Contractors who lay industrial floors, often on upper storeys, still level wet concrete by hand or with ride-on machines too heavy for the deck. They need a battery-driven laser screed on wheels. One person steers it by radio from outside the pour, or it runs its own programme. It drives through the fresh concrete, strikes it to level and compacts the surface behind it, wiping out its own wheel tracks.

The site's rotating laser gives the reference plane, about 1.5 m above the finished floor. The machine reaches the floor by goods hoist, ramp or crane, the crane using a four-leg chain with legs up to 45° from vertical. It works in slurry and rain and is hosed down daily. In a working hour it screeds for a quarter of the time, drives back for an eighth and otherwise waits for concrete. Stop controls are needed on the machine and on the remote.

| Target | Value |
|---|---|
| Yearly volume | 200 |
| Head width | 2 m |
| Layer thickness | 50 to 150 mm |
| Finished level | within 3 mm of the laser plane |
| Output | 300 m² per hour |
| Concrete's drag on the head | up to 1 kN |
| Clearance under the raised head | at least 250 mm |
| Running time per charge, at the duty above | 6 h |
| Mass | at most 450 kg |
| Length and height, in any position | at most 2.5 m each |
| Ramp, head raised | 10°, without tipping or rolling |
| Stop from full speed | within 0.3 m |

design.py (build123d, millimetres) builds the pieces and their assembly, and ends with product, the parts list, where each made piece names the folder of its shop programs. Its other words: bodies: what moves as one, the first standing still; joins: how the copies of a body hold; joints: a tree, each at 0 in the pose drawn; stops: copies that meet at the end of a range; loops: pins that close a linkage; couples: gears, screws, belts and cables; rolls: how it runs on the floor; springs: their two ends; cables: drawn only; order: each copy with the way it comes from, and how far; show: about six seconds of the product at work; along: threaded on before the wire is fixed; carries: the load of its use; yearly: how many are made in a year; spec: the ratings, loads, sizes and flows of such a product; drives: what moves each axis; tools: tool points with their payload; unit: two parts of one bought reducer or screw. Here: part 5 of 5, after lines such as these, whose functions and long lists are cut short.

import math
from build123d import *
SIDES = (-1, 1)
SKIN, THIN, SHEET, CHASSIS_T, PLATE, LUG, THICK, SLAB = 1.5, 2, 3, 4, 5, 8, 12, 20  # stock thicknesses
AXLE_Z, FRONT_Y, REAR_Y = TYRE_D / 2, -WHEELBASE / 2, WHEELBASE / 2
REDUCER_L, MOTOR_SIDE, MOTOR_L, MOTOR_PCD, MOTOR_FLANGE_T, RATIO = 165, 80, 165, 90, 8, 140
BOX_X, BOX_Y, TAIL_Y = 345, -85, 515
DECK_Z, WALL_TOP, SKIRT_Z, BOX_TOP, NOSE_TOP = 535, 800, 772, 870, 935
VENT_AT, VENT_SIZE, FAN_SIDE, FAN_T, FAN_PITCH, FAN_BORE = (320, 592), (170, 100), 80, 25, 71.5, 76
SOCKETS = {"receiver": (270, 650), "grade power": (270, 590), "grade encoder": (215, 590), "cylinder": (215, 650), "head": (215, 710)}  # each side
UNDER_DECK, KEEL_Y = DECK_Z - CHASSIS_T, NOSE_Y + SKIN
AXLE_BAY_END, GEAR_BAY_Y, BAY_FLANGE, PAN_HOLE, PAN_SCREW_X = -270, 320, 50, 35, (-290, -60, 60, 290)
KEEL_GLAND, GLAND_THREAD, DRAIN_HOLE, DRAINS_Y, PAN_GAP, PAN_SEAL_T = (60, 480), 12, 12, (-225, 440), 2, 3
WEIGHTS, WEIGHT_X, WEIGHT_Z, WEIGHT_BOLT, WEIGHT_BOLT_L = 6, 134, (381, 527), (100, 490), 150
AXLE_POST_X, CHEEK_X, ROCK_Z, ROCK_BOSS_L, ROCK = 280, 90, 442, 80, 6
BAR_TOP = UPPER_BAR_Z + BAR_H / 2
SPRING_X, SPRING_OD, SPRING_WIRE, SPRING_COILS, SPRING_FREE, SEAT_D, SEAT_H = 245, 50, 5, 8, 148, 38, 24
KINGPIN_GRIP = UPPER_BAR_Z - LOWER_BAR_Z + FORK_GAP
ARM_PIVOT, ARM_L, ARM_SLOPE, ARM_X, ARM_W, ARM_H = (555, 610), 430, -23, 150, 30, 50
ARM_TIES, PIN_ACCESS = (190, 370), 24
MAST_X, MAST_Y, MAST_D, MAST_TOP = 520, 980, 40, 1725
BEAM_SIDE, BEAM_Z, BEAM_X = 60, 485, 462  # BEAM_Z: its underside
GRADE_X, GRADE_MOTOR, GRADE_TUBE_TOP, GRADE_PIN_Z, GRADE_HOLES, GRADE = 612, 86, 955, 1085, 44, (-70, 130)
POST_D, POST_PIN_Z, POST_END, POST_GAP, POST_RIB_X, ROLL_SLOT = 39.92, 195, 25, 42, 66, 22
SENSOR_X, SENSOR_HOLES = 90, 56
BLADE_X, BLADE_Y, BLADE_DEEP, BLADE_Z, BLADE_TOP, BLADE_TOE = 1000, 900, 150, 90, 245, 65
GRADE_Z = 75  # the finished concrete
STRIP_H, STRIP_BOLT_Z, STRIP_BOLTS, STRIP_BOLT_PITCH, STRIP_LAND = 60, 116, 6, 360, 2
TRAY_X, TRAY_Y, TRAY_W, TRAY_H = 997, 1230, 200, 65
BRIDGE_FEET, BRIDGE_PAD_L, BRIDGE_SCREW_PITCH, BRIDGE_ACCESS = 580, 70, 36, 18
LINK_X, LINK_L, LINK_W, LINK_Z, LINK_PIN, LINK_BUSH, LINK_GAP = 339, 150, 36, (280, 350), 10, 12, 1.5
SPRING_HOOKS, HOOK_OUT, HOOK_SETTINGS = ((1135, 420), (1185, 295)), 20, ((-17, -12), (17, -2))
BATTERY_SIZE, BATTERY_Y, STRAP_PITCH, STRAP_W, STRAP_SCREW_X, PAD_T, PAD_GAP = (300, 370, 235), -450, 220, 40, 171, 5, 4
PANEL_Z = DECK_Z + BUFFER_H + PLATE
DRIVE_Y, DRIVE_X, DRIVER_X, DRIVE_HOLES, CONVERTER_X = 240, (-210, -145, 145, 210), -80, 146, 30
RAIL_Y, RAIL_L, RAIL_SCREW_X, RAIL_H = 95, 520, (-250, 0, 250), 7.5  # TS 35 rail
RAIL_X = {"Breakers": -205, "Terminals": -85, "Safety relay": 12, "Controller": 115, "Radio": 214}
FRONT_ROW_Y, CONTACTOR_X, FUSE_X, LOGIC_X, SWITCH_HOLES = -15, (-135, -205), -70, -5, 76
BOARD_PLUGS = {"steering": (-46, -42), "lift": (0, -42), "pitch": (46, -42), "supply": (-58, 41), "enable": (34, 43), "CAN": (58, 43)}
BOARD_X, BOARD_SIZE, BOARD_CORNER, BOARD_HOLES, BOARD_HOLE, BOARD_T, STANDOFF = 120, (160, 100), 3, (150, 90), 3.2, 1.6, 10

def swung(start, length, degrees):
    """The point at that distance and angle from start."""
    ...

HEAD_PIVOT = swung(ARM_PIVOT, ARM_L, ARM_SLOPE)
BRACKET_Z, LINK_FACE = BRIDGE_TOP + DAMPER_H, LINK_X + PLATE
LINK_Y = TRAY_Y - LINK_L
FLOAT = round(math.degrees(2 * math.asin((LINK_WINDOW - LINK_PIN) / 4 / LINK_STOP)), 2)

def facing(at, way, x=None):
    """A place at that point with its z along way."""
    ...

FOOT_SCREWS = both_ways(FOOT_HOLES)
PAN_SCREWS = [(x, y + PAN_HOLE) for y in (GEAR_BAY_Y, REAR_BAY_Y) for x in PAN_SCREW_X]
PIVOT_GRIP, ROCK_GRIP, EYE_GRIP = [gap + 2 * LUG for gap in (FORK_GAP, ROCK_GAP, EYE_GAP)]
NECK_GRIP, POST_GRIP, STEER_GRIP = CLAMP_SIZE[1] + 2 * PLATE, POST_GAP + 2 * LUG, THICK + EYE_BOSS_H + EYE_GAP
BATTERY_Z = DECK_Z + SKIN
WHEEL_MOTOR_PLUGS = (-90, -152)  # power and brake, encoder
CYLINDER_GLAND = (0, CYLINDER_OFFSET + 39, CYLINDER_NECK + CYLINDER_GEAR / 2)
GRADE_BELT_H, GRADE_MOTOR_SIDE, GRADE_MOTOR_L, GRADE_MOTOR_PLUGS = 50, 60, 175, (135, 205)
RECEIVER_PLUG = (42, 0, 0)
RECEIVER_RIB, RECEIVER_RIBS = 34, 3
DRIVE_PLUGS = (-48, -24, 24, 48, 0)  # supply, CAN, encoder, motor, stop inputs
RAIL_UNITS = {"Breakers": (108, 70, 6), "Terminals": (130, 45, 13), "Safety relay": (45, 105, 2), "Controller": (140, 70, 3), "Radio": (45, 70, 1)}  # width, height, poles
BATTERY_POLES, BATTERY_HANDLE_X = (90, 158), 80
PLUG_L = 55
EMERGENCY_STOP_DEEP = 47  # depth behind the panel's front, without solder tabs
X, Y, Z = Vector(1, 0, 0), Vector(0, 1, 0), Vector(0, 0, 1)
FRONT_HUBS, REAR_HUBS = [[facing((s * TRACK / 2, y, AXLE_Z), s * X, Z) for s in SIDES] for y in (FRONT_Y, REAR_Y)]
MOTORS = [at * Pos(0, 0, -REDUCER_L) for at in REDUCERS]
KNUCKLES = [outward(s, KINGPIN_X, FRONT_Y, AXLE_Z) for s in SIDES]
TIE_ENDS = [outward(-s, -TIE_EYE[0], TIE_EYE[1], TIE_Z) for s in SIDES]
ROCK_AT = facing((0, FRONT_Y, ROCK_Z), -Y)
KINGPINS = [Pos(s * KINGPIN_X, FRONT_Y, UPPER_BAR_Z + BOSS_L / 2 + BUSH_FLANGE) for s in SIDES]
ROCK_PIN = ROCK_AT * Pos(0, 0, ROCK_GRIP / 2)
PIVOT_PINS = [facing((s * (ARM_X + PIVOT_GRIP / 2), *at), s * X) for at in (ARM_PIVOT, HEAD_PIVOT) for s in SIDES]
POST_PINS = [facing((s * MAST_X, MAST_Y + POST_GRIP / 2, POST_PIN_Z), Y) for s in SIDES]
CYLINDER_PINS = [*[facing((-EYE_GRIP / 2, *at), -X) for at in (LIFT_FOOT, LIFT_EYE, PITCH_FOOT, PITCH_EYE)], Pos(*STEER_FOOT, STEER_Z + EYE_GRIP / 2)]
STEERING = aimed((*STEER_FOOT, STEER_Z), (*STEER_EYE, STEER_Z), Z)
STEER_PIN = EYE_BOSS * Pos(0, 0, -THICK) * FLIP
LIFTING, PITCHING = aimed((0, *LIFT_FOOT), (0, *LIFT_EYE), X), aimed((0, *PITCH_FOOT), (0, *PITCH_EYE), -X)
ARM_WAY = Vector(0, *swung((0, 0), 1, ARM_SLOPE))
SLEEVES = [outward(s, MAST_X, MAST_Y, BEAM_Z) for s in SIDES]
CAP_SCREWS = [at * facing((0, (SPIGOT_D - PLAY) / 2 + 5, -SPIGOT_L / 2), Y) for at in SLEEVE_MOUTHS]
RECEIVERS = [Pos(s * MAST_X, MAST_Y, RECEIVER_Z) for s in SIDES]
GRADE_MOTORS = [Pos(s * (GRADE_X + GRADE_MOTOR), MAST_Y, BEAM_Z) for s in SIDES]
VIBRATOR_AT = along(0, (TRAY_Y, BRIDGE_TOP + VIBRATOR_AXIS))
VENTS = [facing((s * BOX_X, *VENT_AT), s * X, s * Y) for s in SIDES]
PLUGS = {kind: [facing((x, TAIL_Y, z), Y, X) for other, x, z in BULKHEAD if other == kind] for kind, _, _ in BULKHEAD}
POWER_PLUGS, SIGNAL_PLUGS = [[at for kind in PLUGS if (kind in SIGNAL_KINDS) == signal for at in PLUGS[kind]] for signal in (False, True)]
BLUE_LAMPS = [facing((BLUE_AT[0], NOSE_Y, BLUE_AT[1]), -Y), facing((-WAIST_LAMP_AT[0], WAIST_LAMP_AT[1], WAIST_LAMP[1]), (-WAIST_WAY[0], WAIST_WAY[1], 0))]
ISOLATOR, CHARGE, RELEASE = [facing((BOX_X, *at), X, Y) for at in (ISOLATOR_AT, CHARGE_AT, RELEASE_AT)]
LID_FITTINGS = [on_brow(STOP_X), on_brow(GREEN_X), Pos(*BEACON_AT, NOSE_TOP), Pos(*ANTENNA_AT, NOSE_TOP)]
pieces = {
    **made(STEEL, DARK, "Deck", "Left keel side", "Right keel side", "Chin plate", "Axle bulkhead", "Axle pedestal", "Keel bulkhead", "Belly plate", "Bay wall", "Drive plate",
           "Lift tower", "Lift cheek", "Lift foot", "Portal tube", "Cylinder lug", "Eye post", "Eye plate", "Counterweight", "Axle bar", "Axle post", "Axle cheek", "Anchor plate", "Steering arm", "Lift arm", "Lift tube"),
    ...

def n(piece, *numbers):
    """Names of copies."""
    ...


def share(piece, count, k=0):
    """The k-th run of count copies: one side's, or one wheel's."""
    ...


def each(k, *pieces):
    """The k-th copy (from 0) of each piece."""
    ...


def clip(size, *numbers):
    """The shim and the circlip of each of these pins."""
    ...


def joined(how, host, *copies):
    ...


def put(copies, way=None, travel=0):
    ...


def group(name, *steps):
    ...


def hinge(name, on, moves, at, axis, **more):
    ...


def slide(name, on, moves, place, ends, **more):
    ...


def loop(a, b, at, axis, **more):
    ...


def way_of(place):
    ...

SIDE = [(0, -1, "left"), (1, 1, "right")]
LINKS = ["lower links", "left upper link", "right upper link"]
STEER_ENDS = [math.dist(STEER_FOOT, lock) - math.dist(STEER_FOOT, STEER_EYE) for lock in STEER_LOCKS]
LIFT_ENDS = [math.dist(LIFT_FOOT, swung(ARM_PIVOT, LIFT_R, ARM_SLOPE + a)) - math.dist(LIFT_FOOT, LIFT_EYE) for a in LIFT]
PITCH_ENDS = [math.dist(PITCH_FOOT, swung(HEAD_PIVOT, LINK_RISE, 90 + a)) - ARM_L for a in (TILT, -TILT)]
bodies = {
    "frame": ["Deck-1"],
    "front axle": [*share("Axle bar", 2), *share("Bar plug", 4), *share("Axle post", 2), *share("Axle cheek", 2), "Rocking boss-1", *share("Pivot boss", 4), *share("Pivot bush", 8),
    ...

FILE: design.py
for k, s, side in SIDE:
    bodies[f"{side} knuckle"] = [*each(k, "Knuckle", "Steering arm", "Kingpin", "Kingpin screw", "Stub axle", "Bearing spacer", "Bearing nut", "Rod end ball", "Tie spacer", "Tie bolt", "Tie nut"),
                                 *share("Stub screw", 4, k), *share("Bearing cone", 2, k), *clip("Large", 7 + k), *["Eye boss-1", "Steering pin-1", *clip("Small", 6)] * k]
    bodies[f"{side} front wheel"] = [*each(k, "Tyre", "Rim", "Front hub", "Hub cap", "Hub seal"), *share("Bearing cup", 2, k), *share("Wheel bolt", 4, k)]
    bodies[f"{side} rear wheel"] = [*each(k + 2, "Tyre", "Rim", "Bearing spacer", "Bearing nut"), *each(k, "Drive shaft", "Wheel flange", "Reducer output"), *share("Key", 2, k),
                                    *share("Bearing cone", 2, k + 2), *share("Wheel bolt", 4, k + 2)]
    bodies[f"{side} rotor"] = each(k, "Wheel motor rotor", "Reducer input")
    bodies[f"{side} post"] = [*each(k, "Post", "Mast clamp", "Post dowel", "Rod bolt", "Rod nut", "Grade rod", "Mast", "Mast plug", "Post plug", "Post pin", "Receiver", "Receiver window", "Receiver knob", "Knob stud"), *share("Receiver rib", RECEIVER_RIBS, k),
                              *[copy for piece in ("Clamp screw", "Swan neck", "Neck bolt", "Neck nut") for copy in share(piece, 2, k)], *clip("Large", k + 5)]

joints = [
    hinge("rock", "frame", "front axle", ROCK_AT.position, Y, range=[-ROCK, ROCK]),
    *[hinge(f"{side} kingpin", "front axle", f"{side} knuckle", KNUCKLES[k].position, Z) for k, s, side in SIDE],
    *[hinge(f"{side} front wheel", f"{side} knuckle", f"{side} front wheel", FRONT_HUBS[k].position, X) for k, s, side in SIDE],
    *[hinge(f"{side} rear wheel", "frame", f"{side} rear wheel", REAR_HUBS[k].position, X) for k, s, side in SIDE],
    *[hinge(f"{side} rotor", "frame", f"{side} rotor", MOTORS[k].position, X) for k, s, side in SIDE],
    hinge("tie rod end", "left knuckle", "tie rod", TIE_ENDS[0].position, Z),  # both rod ends are balls, which work in one plane here
    hinge("steering swivel", "front axle", "steering case", STEERING[0].position, Z),
    slide("steering", "steering case", "steering rod", STEERING[0], STEER_ENDS),
    hinge("arm pivot", "frame", "lift frame", (0, *ARM_PIVOT), X),
    hinge("lift swivel", "frame", "lift case", LIFTING[0].position, X),
    slide("lift", "lift case", "lift rod", LIFTING[0], LIFT_ENDS, after={"pitch": 0}),
    hinge("head pivot", "lift frame", "cross beam", (0, *HEAD_PIVOT), X),
    hinge("pitch swivel", "frame", "pitch case", PITCHING[0].position, X),
    slide("pitch", "pitch case", "pitch rod", PITCHING[0], PITCH_ENDS, after={"lift": 0}),
    *[slide(f"{side} grade", "cross beam", f"{side} post", SLEEVES[k], GRADE) for k, s, side in SIDE],
    hinge("head roll", "left post", "blade", (-MAST_X, MAST_Y, POST_PIN_Z), Y),
    hinge("float", "blade", LINKS[1], (-LINK_FACE, LINK_Y, LINK_Z[1]), X, range=[-FLOAT, FLOAT], holds_by="load"),  # it rides on the concrete, and hangs on its stops when the head is raised
    *[hinge(LINKS[k], "blade", LINKS[k], (s * LINK_FACE, LINK_Y, z), X) for k, s, z in ((0, -1, LINK_Z[0]), (2, 1, LINK_Z[1]))],
    hinge("plate pivot", LINKS[1], "plate", (-LINK_FACE, TRAY_Y, LINK_Z[1]), X),
    hinge("vibrator", "plate", "vibrator rotor", VIBRATOR_AT.position, X),
]
loops = [
    loop("tie rod", "right knuckle", TIE_ENDS[1].position, Z),
    loop("steering rod", "right knuckle", STEERING[1].position, Z),
    loop("lift rod", "lift frame", LIFTING[1].position, X),
    loop("pitch rod", "cross beam", PITCHING[1].position, X),
    loop("blade", "right post", (MAST_X, MAST_Y, POST_PIN_Z), Y, type="slot", along=list(X)),
    *[loop(LINKS[k], "plate", (s * LINK_FACE, TRAY_Y, z), X) for k, s, z in ((0, -1, LINK_Z[0]), (2, 1, LINK_Z[1]))],
]

KEEL_SIDES = ["Left keel side-1", "Right keel side-1"]
# Welds are MIG fillet or corner seams, TIG in aluminium; those of keel, drive bay, shell and lids run unbroken.
# Screws in tapped holes of deck, wheels, axle and head are set with threadlocker, and the rear hubs' flanges with sealant; neither is drawn
joins = [
    *[join for side in KEEL_SIDES for join in joined("weld", side, "Chin plate-1", "Axle bulkhead-1", "Axle pedestal-1", "Keel bulkhead-1", "Belly plate-1", "Bay wall-1")],
    *joined("weld", "Deck-1", *KEEL_SIDES, "Axle bulkhead-1", "Axle pedestal-1", "Keel bulkhead-1", *share("Bay wall", 2), *share("Drive plate", 2), *n("Spring seat", 3, 4)),
    *[join for plate in share("Drive plate", 2) for join in joined("weld", plate, *share("Bay wall", 2))],
    *joined("weld", "Bay wall-2", *share("Lift tower", 2), *share("Lift cheek", 2), *share("Lift foot", 2)),
    *joined("weld", "Portal tube-1", *share("Lift tower", 2), *n("Cylinder lug", 1, 2)),
    *[join for k in (0, 1) for join in joined("weld", f"Axle bar-{k + 1}", *share("Axle post", 2), *share("Axle cheek", 2), *n("Pivot boss", k + 1, k + 3))],

    *joined("weld", "Axle bar-2", *n("Spring seat", 1, 2, 5, 6)), *joined("weld", "Rocking boss-1", *share("Axle cheek", 2)), *joined("weld", "Axle cheek-2", *share("Anchor plate", 2)),
    ["Eye boss-1", "Steering arm-2", "weld"], *joined("weld", "Torsion tube-1", *n("Plate link", 1, 3)),
    *[join for k in (0, 1) for join in joined("press", f"Axle bar-{k + 1}", *n("Bar plug", k + 1, k + 3))],
    *[join for k, host in enumerate([*share("Pivot boss", 8), "Rocking boss-1"]) for join in joined("press", host, *share("Pivot bush", 2, k))],
    *joined("weld", "Front panel-1", "Left wall-1", "Right wall-1", *share("Wall foot", 2)), *joined("weld", "Rear wall-1", "Left wall-1", "Right wall-1", *share("Wall foot", 2)),
    *joined("weld", "Nose lid-1", *share("Nose cheek", 2)), *joined("weld", "Rear lid-1", "Left lid cheek-1", "Right lid cheek-1"),
    ["Foot seal-1", "Deck-1", "glue"], ["Pan seal-1", "Bay pan-1", "glue"], ["Drain-1", "Belly plate-1", "snap"], ["Drain-2", "Bay pan-1", "snap"],
    *joined("snap", "Rail-1", *[f"{name}-1" for name in RAIL_X]),
    *joined("weld", "Lift tube-1", *share("Lift arm", 2), *n("Cylinder lug", 3, 4)),
    *joined("weld", "Cross beam-1", *share("Beam lug", 4), *share("Head tower", 2), "Sensor pad-1", *share("Foot plate", 2), *share("Beam end plate", 2)),
    *[[end, foot, "weld"] for end, foot in zip(share("Beam end plate", 2), share("Foot plate", 2))],
    *joined("weld", "Blade-1", *share("Blade end rib", 2), *share("Post lug", 2), *share("Slotted lug", 2), *share("Post rib", 4), *share("Link rib", 2)),
    *[join for k, lug in enumerate(("Post lug", "Slotted lug")) for rib in n("Post rib", k + 1, k + 3) for join in joined("weld", rib, *share(lug, 2))],
    *[join for k in range(4) for join in joined("press", f"Plate link-{k + 1}", *share("Link bush", 2, k))],
    *[[f"Large circlip-{k + 1}", pin, "snap"] for k, pin in enumerate([*share("Pivot pin", 4), *share("Post pin", 2), *share("Kingpin", 2), "Rocking pin-1"])],
    *[[f"Small circlip-{k + 1}", pin, "snap"] for k, pin in enumerate([*share("Cylinder pin", 5), "Steering pin-1"])],
    ["Rocking pin-1", "Axle bulkhead-1", "press"], *[[pin, cheek, "press"] for pin, cheek in zip(share("Pivot pin", 4), [*share("Lift cheek", 2), *n("Beam lug", 3, 4)])],
    *[[pin, cheek, "press"] for pin, cheek in zip(share("Cylinder pin", 5), ["Lift foot-1", *n("Cylinder lug", 3, 1), "Head tower-1", "Anchor plate-1"])],
    ["Steering pin-1", "Steering arm-2", "press"],
    *joined("glue", "Wall seal-1", "Front panel-1", "Left wall-1", "Right wall-1", "Rear wall-1"), ["Lid gasket-1", "Rear lid-1", "glue"], *[[*each(k, "Strap pad", "Battery strap"), "glue"] for k in (0, 1)],
    ["Isolator key-1", "Isolator-1", "snap"], *[[*each(k, "Wiper", "Wiper cap"), "press"] for k in range(4)],
    *joined("weld", "Tray-1", *share("Tray end plate", 2)),
]
for k, s, side in SIDE:
    wall = f"{side.capitalize()} wall-1"
    joins += [
        [*each(k, "Steering arm", "Knuckle"), "weld"], [f"Wall foot-{k + 1}", wall, "weld"], *joined("crimp", wall, *share("Rivet nut", 4, k), *share("Rivet nut", 2, k + 4)),
        *joined("weld", f"Eye post-{k + 1}", *each(k, "Drive plate", "Eye plate")),
        *joined("weld", f"Lift arm-{k + 1}", *share("Pivot boss", 2, k + 2)),
        *joined("press", f"Front hub-{k + 1}", *share("Bearing cup", 2, k), *each(k, "Hub seal", "Hub cap")),
        *joined("press", f"Bearing housing-{k + 1}", *share("Bearing cup", 2, k + 2), f"Hub seal-{k + 3}"),
        [*each(k, "Wheel flange", "Drive shaft"), "weld"], [f"Bearing cone-{2 * k + 6}", f"Drive shaft-{k + 1}", "press"],
        *joined("press", f"Guide sleeve-{k + 1}", *share("Guide bush", 2, k)),
        *joined("clamp", f"Mast clamp-{k + 1}", *each(k, "Post", "Mast")), [*each(k, "Mast plug", "Mast"), "press"], [*each(k, "Post plug", "Post"), "press"],
    ]


def connectors(half):
    """All copies of the bulkhead's sockets, or of their plugs."""
    return [copy for kind, places in PLUGS.items() for copy in share((half if kind == "grade" else f"{kind} {half}").capitalize(), len(places))]


def bushed(first, last, way):
    """Steps that press both bushes into each of these bosses."""
    return [put(n("Pivot bush", *range(2 * first - 1, 2 * last, 2)), -way, 30), put(n("Pivot bush", *range(2 * first, 2 * last + 1, 2)), way, 30)]


def pinned(pin, size, number, place, length, far=10):
    return [put(pin, way_of(place), length + 15), *[put(ring, -way_of(place), far) for ring in clip(size, number)]]


order = [
    # chassis weldment
    put("Deck-1"), put(["Axle bulkhead-1", "Axle pedestal-1", "Keel bulkhead-1", *share("Bay wall", 2)], -Z, 300),
    put("Left keel side-1", -X, 250), put("Right keel side-1", X, 250), put(["Chin plate-1", "Belly plate-1"], -Z, 150),
    put("Drive plate-1", -X, 50), put("Drive plate-2", X, 50), put(n("Spring seat", 3, 4), -Z, 50),
    put([*share("Lift tower", 2), *share("Lift cheek", 2), *share("Lift foot", 2)], Y, 100), put("Portal tube-1", Y, 100), put(n("Cylinder lug", 1, 2), Z, 50),
    put(share("Eye post", 2), Z, 200), put(share("Eye plate", 2), Z, 30),  # they stand in line with the forks, which are reamed first
    put("Keel gland-1", -Y, 30), {"put": ["Gland nut-1"], "path": [[0, 250, 0], [0, 0, 100]]}, put("Drain-1", -Z, 10),
    *[put(weight, -Y, 200) for weight in share("Counterweight", WEIGHTS)], put(share("Weight bolt", 2), -Y, 200),
    {"put": share("Weight nut", 2), "path": [[0, 30, 0], [0, 0, -300]]},
    # front axle
    group("front axle", put("Axle bar-1"), put(share("Axle post", 2), Z, 50), put("Axle bar-2", Z, 50), put(n("Pivot boss", 1, 3), -Z, 60), put(n("Pivot boss", 2, 4), Z, 60),
          put("Axle cheek-1", -Y, 30), put("Axle cheek-2", Y, 30), put("Rocking boss-1", -Y, 100), put(share("Anchor plate", 2), Y, 30), put(n("Spring seat", 1, 2, 5, 6), Z, 30),
          *bushed(1, 4, Z), *bushed(9, 9, -Y), put(n("Bar plug", 1, 2), -X, 30), put(n("Bar plug", 3, 4), X, 30),
          put(["Steering cylinder-1", "Steering rod-1"], Y, 80), *pinned("Cylinder pin-5", "Small", 5, CYLINDER_PINS[4], EYE_GRIP)),
    put(share("Axle spring", 2), -Z, 150), put("@front axle", -Z, 300),
    *pinned("Rocking pin-1", "Large", 9, ROCK_PIN, ROCK_GRIP + WEIGHTS * SLAB), put(share("Lifting eye", 4), Z, 40),
]
for k, s, side in SIDE:
    out, cups, cones = s * X, share("Bearing cup", 2, k), share("Bearing cone", 2, k)
    order += [
        group(f"{side} knuckle", put(f"Knuckle-{k + 1}"), put(f"Steering arm-{k + 1}", Y, 30), *[put("Eye boss-1", Z, 20)] * k, put(f"Stub axle-{k + 1}", out, 30), put(share("Stub screw", 4, k), out, 40)),
        put(f"@{side} knuckle", out, 100), *pinned(f"Kingpin-{k + 1}", "Large", 7 + k, KINGPINS[k], KINGPIN_GRIP), put(f"Kingpin screw-{k + 1}", -out, 20),
        group(f"{side} front hub", put(f"Front hub-{k + 1}"), put([cups[0], cones[0]], -out, 50), put(f"Hub seal-{k + 1}", -out, 20), put(f"Bearing spacer-{k + 1}", out, 80), put([cups[1], cones[1]], out, 50)),
        put(f"@{side} front hub", out, 120), put(f"Bearing nut-{k + 1}", out, 30), put(f"Hub cap-{k + 1}", out, 30),
    ]
order += [
    *pinned("Steering pin-1", "Small", 6, STEER_PIN, STEER_GRIP),
    group("tie rod", put("Tie rod-1"), *[step for k, s, side in SIDE for step in (put(f"Jam nut-{k + 1}", s * X, 20), put(each(k, "Rod end", "Rod end ball"), s * X, 40))]),
    put(share("Tie bolt", 2), Z, 70), put(share("Tie spacer", 2), -Z, 60), put("@tie rod", -Z, 120), put(share("Tie nut", 2), -Z, 30),
]
for k, s, side in SIDE:  # each wheel drive is built on the bench, and goes in and out in one piece
    out, cups, cones, keys = s * X, share("Bearing cup", 2, k + 2), share("Bearing cone", 2, k + 2), share("Key", 2, k)
    order += [
        group(f"{side} shaft", put(f"Drive shaft-{k + 1}"), put(f"Wheel flange-{k + 1}", out, 40)),
        group(f"{side} gear motor", put(each(k, "Reducer", "Reducer input", "Reducer output")), put(each(k, "Wheel motor", "Wheel motor rotor"), -out, 50), put(share("Motor screw", 4, k), -out, 185)),
        # a sleeve through the still empty inner seat backs the outer cone while the shaft is pressed into it
        group(f"{side} drive", put(f"Bearing housing-{k + 1}"), put([cups[1], cones[1]], out, 50), put(f"Hub seal-{k + 3}", out, 20), put(f"@{side} shaft", out, 220),
              put(f"Bearing spacer-{k + 3}", -out, 190), put([cups[0], cones[0]], -out, 150), put(f"Bearing nut-{k + 3}", -out, 130), put(keys[0], -Z, 20), put(keys[1], Z, 20),
              put(f"@{side} gear motor", -out, 100), put(share("Housing screw", 4, k), out, 200)),
        put(f"@{side} drive", out, 350), put(share("Drive screw", 4, k), out, 200),
    ]
order += [
    group("pan", put("Bay pan-1"), put("Pan seal-1", Z, 10), put("Drain-2", -Z, 10)), put("@pan", -Z, 30), put(share("Pan screw", len(PAN_SCREWS)), -Z, 20),
    # battery, electrics and body
    put("Battery tray-1", Z, 50), put("Battery-1", Z, 50),
    *[step for k in (1, 2) for step in (group(f"strap {k}", put(f"Battery strap-{k}"), put(f"Strap pad-{k}", -Z, 260)), put(f"@strap {k}", Z, 260))],
    put(share("Strap screw", 4), Z, 30), put(share("Buffer", 4), Z, 30), put(share("Buffer nut", 4), -Z, 30),
    group("electrics", put("Mounting plate-1"), put([*share("Servo drive", 4), "Vibrator driver-1", "Converter-1", "Logic converter-1", *share("Contactor", 2), "Main fuse-1", "Rail-1", *share("Standoff", 4)], Z, 30),
          put([*share("Unit screw", 20), *share("Rail screw", 3)], Z, 120), put([f"{name}-1" for name in RAIL_X], Z, 120), put("Cylinder board-1", Z, 30), put(share("Board screw", 4), Z, 20)),
    put("@electrics", Z, 50), put(share("Buffer screw", 4), Z, 30),
    group("shell", put("Front panel-1"), put("Left wall-1", -X, 50), put("Right wall-1", X, 50), put("Rear wall-1", Y, 50), put("Wall foot-1", Z, 280), put("Wall foot-2", Z, 280),
          *[step for k, s, side in SIDE for step in (put([*share("Rivet nut", 4, k), *share("Rivet nut", 2, k + 4), f"Fan filter-{k + 1}"], s * X, 30), put(share("Fan screw", 4, k), s * X, 50),
                                                     put(f"Fan-{k + 1}", -s * X, 50), put(share("Fan nut", 4, k), -s * X, 20), put(share("Hood stud", 2, k), s * X, 30),
                                                     put(f"Vent cover-{k + 1}", s * X, 30), put(share("Thumb screw", 2, k), s * X, 20))],
          *[step for k, lamp in enumerate(BLUE_LAMPS) for step in (put(f"Blue lamp-{k + 1}", way_of(lamp), 60), put(f"Panel nut-{k + 4}", -way_of(lamp), 50))],
          put(["Charge socket-1", "Release button-1"], X, 60), put(n("Panel nut", 6, 7), -X, 50), put("Isolator-1", -X, 40), put("Panel nut-13", X, 30), put("Isolator key-1", X, 30),
          put(connectors("socket"), Y, 40), put([*n("Panel nut", *range(8, 13)), *share("Signal nut", len(SIGNAL_PLUGS))], -Y, 25)),
    put("Foot seal-1", Z, 320), put("@shell", Z, 520), put(share("Foot screw", len(FOOT_SCREWS)), Z, 30),
    # lift
    group("lift frame", put("Lift tube-1"), put("Lift arm-1", -X, 30), put("Lift arm-2", X, 30), put(n("Pivot boss", 5, 6), -X, 60), put(n("Pivot boss", 7, 8), X, 60),
          put(n("Cylinder lug", 3, 4), -ARM_WAY, 30), *bushed(5, 8, X)),
    put("@lift frame", Y, 100), *[step for k in (0, 1) for step in pinned(f"Pivot pin-{k + 1}", "Large", k + 1, PIVOT_PINS[k], PIVOT_GRIP)],
    {"put": ["Lift cylinder-1", "Lift rod-1"], "path": [[0, 0, -120], [0, 150, 0]]},
    *[step for k in (0, 1) for step in pinned(f"Cylinder pin-{k + 1}", "Small", k + 1, CYLINDER_PINS[k], ARM_X + PIVOT_GRIP, ARM_X + PIVOT_GRIP)],
]
beam = [put("Cross beam-1"), put([*share("Beam lug", 4), *share("Foot plate", 2)], -Z, 30), put([*share("Head tower", 2), "Sensor pad-1"], Z, 30),
        put("Beam end plate-1", -X, 30), put("Beam end plate-2", X, 30), put("Tilt sensor-1", Z, 30), put(share("Sensor screw", 2), Z, 40),
        put(share("Guide sleeve", 2), Z, 50), put(share("Sleeve screw", 8), Z, 300),
        *[put(n(piece, k, k + 2), way, 50) for k, way in ((1, -Z), (2, Z)) for piece in ("Guide bush", "Wiper", "Wiper cap")],
        *[put(f"Wiper screw-{k}", way_of(at), 10) for k, at in enumerate(CAP_SCREWS, 1)], put(share("Post", 2), -Z, 500), put(share("Post plug", 2), -Z, 30)]
for k, s, side in SIDE:
    front, back = share("Swan neck", 2, k)[::s]
    beam += [put(each(k, "Grade cylinder", "Grade motor", "Grade rod"), s * X, 100), put(share("Grade screw", 4, k), -Z, 30),
             put(f"Mast clamp-{k + 1}", Z, 250), put(f"Post dowel-{k + 1}", Y, 70), put(f"Clamp screw-{2 * k + 1}", -s * Y, 70), put(front, -Y, 20), put(back, Y, 20),
             put(share("Neck bolt", 2, k), -Y, 90), put(share("Neck nut", 2, k), Y, 20), put(f"Rod bolt-{k + 1}", -Y, 100), put(f"Rod nut-{k + 1}", Y, 30)]
order += [
    group("cross beam", *beam), put("@cross beam", Y, 200), *[step for k in (2, 3) for step in pinned(f"Pivot pin-{k + 1}", "Large", k + 1, PIVOT_PINS[k], PIVOT_GRIP)],
    put(["Pitch cylinder-1", "Pitch rod-1"], Z, 300), *[step for k in (2, 3) for step in pinned(f"Cylinder pin-{k + 1}", "Small", k + 1, CYLINDER_PINS[k], EYE_GRIP)],
    # blade and plate
    group("blade", put("Blade-1"), put([*share("Blade end rib", 2), *share("Post rib", 4), *share("Link rib", 2)], Y, 200), put([*share("Post lug", 2), *share("Slotted lug", 2)], Y, 170),
          put("Wear strip-1", -Y, 20), put(share("Strip bolt", STRIP_BOLTS), -Y, 30), put(share("Strip nut", STRIP_BOLTS), Y, 30),
          *[step for k, s, side in SIDE for step in (put(f"Blade end plate-{k + 1}", s * X, 20), put(share("Blade end screw", 3, k), s * X, 20))]),
    put("@blade", -Z, 200), *[step for k in (0, 1) for step in pinned(f"Post pin-{k + 1}", "Large", k + 5, POST_PINS[k], POST_GRIP)],
    group("bridge", put("Vibrator bridge-1"), *[put(nuts, s * X, BRIDGE_FEET + 50) for k, s, side in SIDE for nuts in (share("Slot nut", 2, k + 4), share("Damper nut", 2, k))]),
    group("plate", put("Tray-1"), put("Tray end plate-1", -X, 20), put("Tray end plate-2", X, 20),
          *[put(share("Slot nut", 2, j), s * X, TRAY_X - BRIDGE_FEET + 50) for j, s in ((1, -1), (0, -1), (2, 1), (3, 1))],
          put(share("Bridge pad", 2), Z, 30), put("@bridge", Z, 30), put(share("Bridge screw", 8), Z, 100),
          put(share("Damper", 4), Z, 40), put(share("Link bracket", 2), Z, 30), put(share("Damper screw", 4), Z, 150),
          put(["Vibrator-1", "Vibrator rotor-1", *share("Vibrator cover", 2)], Z, 30), put(share("Vibrator screw", 4), Z, 150)),
    group(LINKS[0], put("Torsion tube-1"), *[step for k, s, side in SIDE for step in (put(f"Plate link-{2 * k + 1}", s * X, 20), put(share("Link bush", 2, 2 * k), -s * X, 20))]),
    put(f"@{LINKS[0]}", Y, 200), put("@plate", Y, 250),
]
for k, s, side in SIDE:
    out = s * X
    order += [
        group(LINKS[k + 1], put(f"Plate link-{2 * k + 2}"), put(share("Link bush", 2, 2 * k + 1), -out, 20)), put(f"@{LINKS[k + 1]}", out, 30),
        put([*share("Link screw", 4, k), f"Stop screw-{k + 1}"], out, 40), put([*share("Link nut", 4, k), f"Link nut-{k + 9}"], -out, 12),
        put(share("Spring post", 2, k), -out, 20), put(f"Plate spring-{k + 1}", -out, 30),
        put(f"Mast-{k + 1}", Z, 250), put(f"Clamp screw-{2 * k + 2}", -s * Y, 70), put(f"Mast plug-{k + 1}", Z, 30), put([*each(k, "Receiver", "Receiver window"), *share("Receiver rib", RECEIVER_RIBS, k)], Z, 240), put(each(k, "Receiver knob", "Knob stud"), -X, 30),
        *[step for j in (k, k + 2) for step in (put(each(j, "Rim", "Tyre"), out, 160), put(share("Wheel bolt", 4, j), out, 80))],
    ]
order += [
    put(connectors("plug"), Y, 30), {"put": ["Wall seal-1"], "in_place": "wound"},
    group("rear lid", put("Rear lid-1"), put("Left lid cheek-1", -X, 20), put("Right lid cheek-1", X, 20), put("Lid gasket-1", Z, 20)), put("@rear lid", Z, 120),
    group("nose lid", put("Nose lid-1"), put("Nose cheek-1", -X, 20), put("Nose cheek-2", X, 20),
          *[step for k, name in enumerate(("Green lamp", "Beacon", "Antenna"), 1) for step in (put(f"{name}-1", way_of(LID_FITTINGS[k]), 60), put(f"Panel nut-{k}", -way_of(LID_FITTINGS[k]), 50))],
          put(["Stop collar-1", "Stop button-1"], way_of(LID_FITTINGS[0]), 30), put("Stop nut-1", -way_of(LID_FITTINGS[0]), 30), put("Stop contacts-1", -way_of(LID_FITTINGS[0]), 30)),
    put("@nose lid", Z, 200), put(share("Lid screw", 4), -X, 30), put(share("Lid screw", 4, 1), X, 30),
]

# 48 V rail: battery (90 Ah) - main fuse 100 A - isolator - two contactors in series - breakers - terminals, in 25 mm2; 71 A with every load at its rating, 95 A at all their peaks.
#   Charging socket, 25 A: behind the fuse; the charger can also feed a robot whose battery is flat.
#   Wheel drives, 50 A: servo drives 1 and 4, 18.5 A each and 23.5 A peak; motor and brake in one lead of 4 x 2.5 + 2 x 0.5 mm2, the encoder in a screened one, down through the deck.
#   Grade drives, 25 A: servo drives 2 and 3, 6 A each and 13 A peak; the same two leads in 1.5 mm2, by the grade and encoder plugs and along the lift arms.
#   Vibrator driver, 10 A: 5 A; phases and Hall sensors by the vibrator plug.
#   Converter, 16 A: 14 A, behind both contactors.
#   Logic converter, 4 A: 2.5 A; the only load ahead of the contactors, so that the controller stays on after a stop.
# 24 V cylinder rail: converter (25 A) - cylinder board.
#   Three H-bridges for steering (through the keel's gland), lift and pitch (by their plugs); each lead also carries the potentiometer.
#   Each has a fuse of 10 A and chops at 7.5 A, which sets the cylinder's peak force; all three stalled take 22.5 A. The board switches a stalled one off after a second.
# 24 V logic rail: logic converter (4 A) - terminals.
#   Controller: the lamps, the beacon and two fans (left in, right out) on its outputs; CAN 1 to the five drives and the board; CAN 2 and 24 V to the radio, the tilt sensor and both receivers.
#   Safety relay: both contacts of the stop button and of the radio on its two channels. At once it drops the board's enable and starts the drives' quick stop (1.5 m/s2).
#     After 0.5 s it opens both channels of safe torque off and both contactors, with their precharge; no drive or cylinder has power then, and the spring brakes fall in.
#     The contactors' mirror contacts lie in its reset loop, so a welded one bars the next start. The start key of the remote resets it, through the radio.
#   Release button: while it is held it lifts both wheel brakes, so that a stopped robot can be towed; a ratchet on the lift cylinder raises the head.
# A lead of several cores, and a feed with its return, is drawn as one cable; its plugs inside the body and the ties that hold it are left off
POWER, MOTOR_LEAD, SUPPLY, SIGNAL, WIRE = 10, 8, 6, 6, 4  # outside diameters


def cable(d, start, *via, end, finish="black rubber"):
    """start, end: (point, way out[, body]); via: (x, y, z[, body[, way]]). The body is the frame if none is named."""
    points = [Vector(start[0]), *[Vector(p[:3]) for p in via], Vector(end[0])]
    smooth = [((b - a).normalized() + (c - b).normalized()).normalized() for a, b, c in zip(points, points[1:], points[2:])]
    ways = [start[1], *[(*p[4:], way)[0] for p, way in zip(via, smooth)], -end[1]]
    names = [(*rest, "frame")[0] for rest in (start[2:], *[p[3:] for p in via], end[2:])]
    return {"d": d, "finish": finish, "through": [[name, [round(v, 1) for v in p], [round(v, 3) for v in way]] for name, p, way in zip(names, points, ways)]}


def arch(d, start, end, z, **more):
    """A lead between two terminals that look up, with its crown at z."""
    middle = (Vector(start[0]) + Vector(end[0])) / 2
    return cable(d, start, (middle.X, middle.Y, z), end=end, **more)


def mouth(place, x, y, z, way=Z, body="frame"):
    """The end of a lead at that point of a placed piece."""
    at = place * facing((x, y, z), way)
    return at.position, way_of(at), body


def rail_terminal(name, x, row):
    return (RAIL_X[name] + x, RAIL_Y + row * 33, PANEL_Z + RAIL_UNITS[name][1] - 15), Z


def drive_plug(x, k):
    return (x + 6, DRIVE_Y + DRIVE_PLUGS[k], PANEL_Z + 100), Z


def stud(x, row, high):
    return (x, FRONT_ROW_Y + row * 16, PANEL_Z + high + 12), Z


def board_plug(name):
    x, y = BOARD_PLUGS[name]
    return (BOARD_X + x, FRONT_ROW_Y + y, PANEL_Z + STANDOFF + BOARD_T + 7), Z


def inside(s, name):
    return (s * SOCKETS[name][0], TAIL_Y - 20, SOCKETS[name][1]), -Y


def outside(s, name):
    return (s * SOCKETS[name][0], TAIL_Y + PLUG_L, SOCKETS[name][1]), Y


def on_arm(s, row):
    """Two points where a lead is tied to the outer face of a lift arm."""
    start = swung(ARM_PIVOT, row * 10, ARM_SLOPE + 90)
    return [(s * (ARM_X + ARM_W / 2 + 5), *swung(start, reach, ARM_SLOPE), "lift frame", ARM_WAY) for reach in ARM_TIES]


RED, CAN_GREEN, BEAM_TOP = {"finish": "red rubber"}, {"finish": "green rubber"}, BEAM_Z + BEAM_SIDE
POLES = [((s * BATTERY_POLES[0], BATTERY_Y + BATTERY_POLES[1], BATTERY_Z + BATTERY_SIZE[2] + 16), Z) for s in SIDES]
CONVERTER_IN, CONVERTER_OUT = [((CONVERTER_X + s * 20, DRIVE_Y - 45, PANEL_Z + 60), Z) for s in SIDES]
LOGIC_IN, LOGIC_OUT = [((LOGIC_X + 8, FRONT_ROW_Y + s * 18, PANEL_Z + 40), Z) for s in SIDES]
ALL_DRIVES = sorted((*DRIVE_X, DRIVER_X))
cables = [
    cable(POWER, POLES[0], (-90, -235, 835), (-72, -90, 720), end=stud(FUSE_X, -1, 30), **RED),
    cable(POWER, stud(FUSE_X, 1, 30), (0, 10, 705), (180, 26, 715), end=mouth(ISOLATOR, -14, 0, -62, -Z), **RED),
    cable(POWER, mouth(ISOLATOR, 14, 0, -62, -Z), (180, 48, 735), (-55, -20, 745), end=stud(CONTACTOR_X[0], -1, 62), **RED),
    arch(POWER, stud(CONTACTOR_X[0], 1, 62), stud(CONTACTOR_X[1], -1, 62), 675, **RED),
    arch(POWER, stud(CONTACTOR_X[1], 1, 62), rail_terminal("Breakers", -9, -1), 670, **RED),  # a comb bar feeds the four breakers behind the contactors
    cable(POWER, POLES[1], (85, -235, 835), (20, -60, 770), (-25, 40, 690), end=rail_terminal("Terminals", 55, -1)),
    arch(MOTOR_LEAD, rail_terminal("Breakers", -9, 1), rail_terminal("Terminals", -45, 1), 660, **RED),
    cable(SUPPLY, stud(CONTACTOR_X[0], -1, 62), (-195, 10, 715), end=rail_terminal("Breakers", -27, -1), **RED),
    cable(SUPPLY, mouth(CHARGE, 0, 0, -25, -Z), (200, 140, 765), (-170, 135, 750), end=rail_terminal("Breakers", -45, 1), **RED),
    arch(SUPPLY, rail_terminal("Breakers", -45, -1), stud(FUSE_X, 1, 30), 730, **RED),
    *[arch(SUPPLY, rail_terminal("Breakers", x, 1), rail_terminal("Terminals", to, 1), 665 + x, **RED) for x, to in ((9, -55), (27, -60))],
    *[arch(SUPPLY, rail_terminal("Terminals", 10 * k - 35, 1), drive_plug(x, 0), 720 + 8 * k) for k, x in enumerate(ALL_DRIVES)],
    arch(SUPPLY, rail_terminal("Breakers", 45, 1), CONVERTER_IN, 740), arch(SUPPLY, CONVERTER_OUT, board_plug("supply"), 725),
    arch(WIRE, rail_terminal("Breakers", -27, 1), LOGIC_IN, 760), arch(WIRE, LOGIC_OUT, rail_terminal("Terminals", 40, -1), 660),
    *[arch(WIRE, rail_terminal("Terminals", 10 * k + 15, -1), rail_terminal(name, x, -1), 690 + 8 * k) for k, (name, x) in enumerate((("Safety relay", -18), ("Controller", -62)))],
    arch(WIRE, rail_terminal("Controller", 40, -1), rail_terminal("Radio", -12, -1), 655, **CAN_GREEN),
    arch(WIRE, rail_terminal("Radio", 12, 1), rail_terminal("Safety relay", 15, 1), 710),
    *[arch(WIRE, rail_terminal("Safety relay", -8 - 5 * k, -1), ((x + 20, FRONT_ROW_Y, PANEL_Z + 62), Z), 715 + 10 * k) for k, x in enumerate(CONTACTOR_X)],  # coil and mirror contact
    *[arch(WIRE, rail_terminal("Safety relay", 6 * k - 19, 1), drive_plug(x, 4), 745 + 6 * k) for k, x in enumerate(ALL_DRIVES)],  # quick stop and safe torque off
    cable(WIRE, mouth(RELEASE, 0, 0, -42, -Z), (230, 265, 735), (20, 165, 785), end=rail_terminal("Terminals", 45, 1)),
    *[arch(WIRE, rail_terminal("Terminals", 50 + 8 * k, 1), drive_plug(DRIVE_X[3 * k], 3), 780) for k in (0, 1)],  # brake release
    arch(WIRE, rail_terminal("Safety relay", 15, -1), board_plug("enable"), 690),
    arch(WIRE, rail_terminal("Controller", -30, -1), board_plug("CAN"), 660, **CAN_GREEN),
    *[arch(WIRE, a, b, 700, **CAN_GREEN) for a, b in zip([*[drive_plug(x, 1) for x in ALL_DRIVES[1:]], rail_terminal("Controller", 62, 1)], [drive_plug(x, 1) for x in ALL_DRIVES])],
    # nose lid and lamps; these leads are long enough to lay the lid aside
    cable(WIRE, mouth(LID_FITTINGS[0], 5, -14, -EMERGENCY_STOP_DEEP, -Z), (-95, -550, 835), (-40, -300, 840), (0, -120, 810), (16, 20, 730), end=rail_terminal("Safety relay", 6, -1)),
    cable(WIRE, mouth(LID_FITTINGS[1], 0, 0, -42, -Z), (135, -540, 825), (125, -200, 835), (110, 10, 730), end=rail_terminal("Controller", -10, -1)),
    cable(WIRE, mouth(LID_FITTINGS[2], 0, 0, -25, -Z), (145, -400, 845), (135, -200, 835), (120, 10, 730), end=rail_terminal("Controller", 0, -1)),
    cable(WIRE, mouth(LID_FITTINGS[3], 0, 0, -25, -Z), (-110, -400, 850), (60, -160, 845), (200, 20, 740), end=rail_terminal("Radio", 12, -1)),
    cable(WIRE, mouth(BLUE_LAMPS[0], 0, 0, -42, -Z), (180, -400, 760), (170, -170, 760), (130, 20, 700), end=rail_terminal("Controller", 10, -1)),
    cable(WIRE, mouth(BLUE_LAMPS[1], 0, 0, -42, -Z), (-130, -100, 760), (100, 20, 750), end=rail_terminal("Controller", 20, -1)),
    cable(WIRE, mouth(VENTS[0], 0, 0, -SKIN - FAN_T, -Z), (-270, 300, 680), (-150, 190, 780), (30, 140, 750), end=rail_terminal("Controller", -62, 1)),
    cable(WIRE, mouth(VENTS[1], 0, 0, -SKIN - FAN_T, -Z), (275, 290, 660), (230, 170, 730), end=rail_terminal("Controller", 50, 1)),
    # steering, lift and pitch cylinders
    cable(SUPPLY, mouth(STEERING[0], *CYLINDER_GLAND, Y, "steering case"), (-12, -340, 500), (30, -350, 505), (KEEL_GLAND[0], AXLE_BAY_END - 25, KEEL_GLAND[1], "frame", Y), (KEEL_GLAND[0], AXLE_BAY_END + 20, KEEL_GLAND[1], "frame", Y),
          (KEEL_GLAND[0], -150, 487), (65, -102, 550), (70, -80, 620), end=board_plug("steering")),
    cable(SUPPLY, board_plug("lift"), (170, 0, 770), (200, 330, 750), end=inside(1, "cylinder")),
    cable(SUPPLY, board_plug("pitch"), (90, 10, 790), (-170, 330, 760), end=inside(-1, "cylinder")),
    cable(SUPPLY, outside(1, "cylinder"), (225, 640, 600), (215, 660, 480), (160, 640, 455), end=mouth(LIFTING[0], *CYLINDER_GLAND, Y, "lift case")),
    cable(SUPPLY, outside(-1, "cylinder"), (-240, 650, 690), (-210, 650, 790), end=mouth(PITCHING[0], *CYLINDER_GLAND, Y, "pitch case")),
    # vibrator and tilt sensor; every lead to the head hangs in bights that cover the whole range of lift, pitch and grade
    cable(MOTOR_LEAD, drive_plug(DRIVER_X, 3), (-110, 330, 730), end=inside(-1, "head")),
    cable(MOTOR_LEAD, outside(-1, "head"), (-225, 640, 715), (-225, 690, 650), *on_arm(-1, 1), (-200, 925, 500), (-225, 895, 560), (-215, 915, 600), (-200, MAST_Y, BEAM_TOP + 5, "cross beam", Y),
          (-190, 1090, 600, "cross beam"), (-170, 1200, 540, "plate"), (-130, 1235, 400, "plate"), end=mouth(VIBRATOR_AT, 0, 72, -28, -Z, "plate")),
    cable(SIGNAL, rail_terminal("Controller", 20, 1), (160, 220, 750), (205, 400, 725), end=inside(1, "head")),
    cable(SIGNAL, outside(1, "head"), (225, 640, 715), (225, 690, 650), *on_arm(1, 1), (200, 925, 500), (215, 890, 560), (160, 870, 610), (100, 905, 590),
          end=((SENSOR_X, MAST_Y - 18, BEAM_TOP + LUG + 14), -Y, "cross beam")),
]
for k, s, side in SIDE:
    wheel_x, grade_x = DRIVE_X[3 * k], DRIVE_X[k + 1]
    for row, (d, plug, name) in enumerate(((MOTOR_LEAD, 3, "grade power"), (SIGNAL, 2, "grade encoder"))):
        motor, grade = mouth(MOTORS[k], MOTOR_SIDE / 2 + 20, 0, WHEEL_MOTOR_PLUGS[row], X), mouth(GRADE_MOTORS[k], 0, GRADE_MOTOR_SIDE / 2 + 20, GRADE_MOTOR_PLUGS[row], Y, "cross beam")
        cables += [
            cable(d, drive_plug(wheel_x, plug), (wheel_x - s * 25, 335, 715 + 25 * row), (motor[0].X, REAR_Y - 10, DECK_Z + 30), end=motor),
            cable(d, drive_plug(grade_x, plug), (grade_x + s * 20, 335, 705 + 20 * row), (s * SOCKETS[name][0], 415, 620), end=inside(s, name)),
            cable(d, outside(s, name), (s * (265 - 40 * row), 620, 540), (s * (250 - 30 * row), 650, 480), (s * 200, 685, 520 - 10 * row), *on_arm(s, -row),
                  (s * 225, 915, 440 - 10 * row), (s * 270, 895, 490), (s * (255 + 12 * row), 925, 570), (s * 300, MAST_Y - 12 * row, BEAM_TOP + 5, "cross beam", s * X),
                  (s * 420, MAST_Y + 10 - 12 * row, BEAM_TOP + 5, "cross beam", s * X), (s * 560, 1060, grade[0].Z - 40, "cross beam"), (s * 660, 1085, grade[0].Z - 5, "cross beam"), end=grade),
        ]
    hang = [(-445, 930, 1370), (-425, 900, 1200)] if s < 0 else [(550, 925, 1370), (500, 895, 1170)]
    cables += [
        cable(SIGNAL, rail_terminal("Controller", 20 * k - 30, 1), (s * 120 + 60, 250, 775), (s * 255, 420, 680), end=inside(s, "receiver")),
        cable(9, mouth(RECEIVERS[k], *RECEIVER_PLUG, -Z, f"{side} post"), *[(*p, f"{side} post") for p in hang[:1]], hang[1], (s * 405, 830, 880), (s * 350, 785, 680), (s * 330, 775, 480), (s * 315, 750, 340),
              (s * 305, 700, 300), (s * 298, 660, 360), (s * 295, 650, 520), (s * 280, 630, 620), end=outside(s, "receiver")),
    ]

product = {
    "name": "Concrete floor leveling robot",
    "yearly": 200,
    "pieces": pieces,
    "bodies": bodies,
    "joins": joins,
    "joints": joints,
    "loops": loops,
    "stops": [*[{"joint": "rock", "at": -s * ROCK, "between": ["Axle bar-2", KEEL_SIDES[k]]} for k, s, side in SIDE],
              *[{"joint": "float", "at": s * FLOAT, "between": ["Plate link-2", "Stop screw-1"]} for s in SIDES]],
    "couples": [{"follows": f"{side} rotor", "drive": f"{side} rear wheel", "ratio": RATIO, "between": each(k, "Reducer input", "Reducer output"), "unit": True} for k, s, side in SIDE],
    # Each axle spring presses with 280 N. Each plate spring pulls with 145 N: together they carry all but 25 N of the plate's 290, with a rate of 6 N/mm, so that it sinks 2 mm at most in a fluid mix.
    "springs": [*[{"copy": f"Axle spring-{k + 1}", "from": ["frame", [s * SPRING_X, FRONT_Y, UNDER_DECK]], "to": ["front axle", [s * SPRING_X, FRONT_Y, BAR_TOP]]} for k, s, side in SIDE],
                *[{"copy": f"Plate spring-{k + 1}", "from": ["blade", [s * (LINK_X - HOOK_OUT), *SPRING_HOOKS[0]]], "to": ["plate", [s * (LINK_X - HOOK_OUT), *SPRING_HOOKS[1]]]} for k, s, side in SIDE]],
    "rolls": {"along": list(-Y), "wheels": [[f"{side} {end} wheel", f"Tyre-{k + 2 * j + 1}"] for j, end in enumerate(("front", "rear")) for k, s, side in SIDE]},
    "drives": [
        # 2.39 N m x 140 x 0.9: together 1820 N at the tyres, for 1000 N of drag and 600 N of rolling. The drive limits the peak; full speed is 0.74 m/s
        *[{"joint": f"{side} rear wheel", "by": each(k, "Wheel motor", "Wheel motor rotor"), "rated": 300, "peak": 380, "speed": 128, "brake": True} for k, s, side in SIDE],
        # these three have no brake, but hold by their self-locking screws
        {"joint": "steering", "by": ["Steering cylinder-1", "Steering rod-1"], "rated": 2500, "peak": 3000, "speed": 22, "brake": True},
        {"joint": "lift", "by": ["Lift cylinder-1", "Lift rod-1"], "rated": 6000, "peak": 7000, "speed": 9, "brake": True},
        {"joint": "pitch", "by": ["Pitch cylinder-1", "Pitch rod-1"], "rated": 2500, "peak": 3000, "speed": 22, "brake": True},
        # 0.64 N m x 2 x 2 pi / 5 mm x 0.88
        *[{"joint": f"{side} grade", "by": each(k, "Grade cylinder", "Grade rod"), "rated": 1400, "peak": 3000, "speed": 60, "brake": True} for k, s, side in SIDE],
        {"joint": "vibrator", "by": ["Vibrator-1", "Vibrator rotor-1"], "rated": 0.64, "peak": 1.9, "speed": 18000},
    ],
    # The centre of mass lies 234 to 246 ahead of the rear axle, and 450 up, or 530 with the head raised: the steered wheels carry 1070 N at least, and it tips backward at 24 degrees.
    "tools": [{"on": "Wear strip-1", "at": [0, BLADE_Y, GRADE_Z], "payload_kg": 0}],
    "carries": [{"on": ["Wear strip-1"], "newtons": 1000, "way": list(Y)}],  # the concrete's drag
    "cables": cables,
    "order": order,
    "show": [
        {"move": {"lift": 75, "pitch": 0}, "seconds": 1},
        {"move": {"roll": -500, "steering": -30}, "seconds": 1},
        {"move": {"steering": 30}, "seconds": 0.6},
        {"move": {"lift": 0, "steering": 0, "left grade": 60, "right grade": 30, "pitch": 12}, "seconds": 1},
        {"move": {"left grade": 0, "right grade": 0, "lift": 0, "pitch": 0}, "seconds": 0.8},
        {"move": {"roll": 500, "vibrator": 3600, "left grade": 8, "right grade": -6, "float": 2}, "seconds": 2.5, "steady": True},
        {"move": {"lift": 50, "pitch": 0, "left grade": 0, "right grade": 0, "float": -FLOAT}, "seconds": 1},
    ],
    "spec": {"grams": 360000, "volts": 48, "watts": 1800, "run_hours": 6},
}
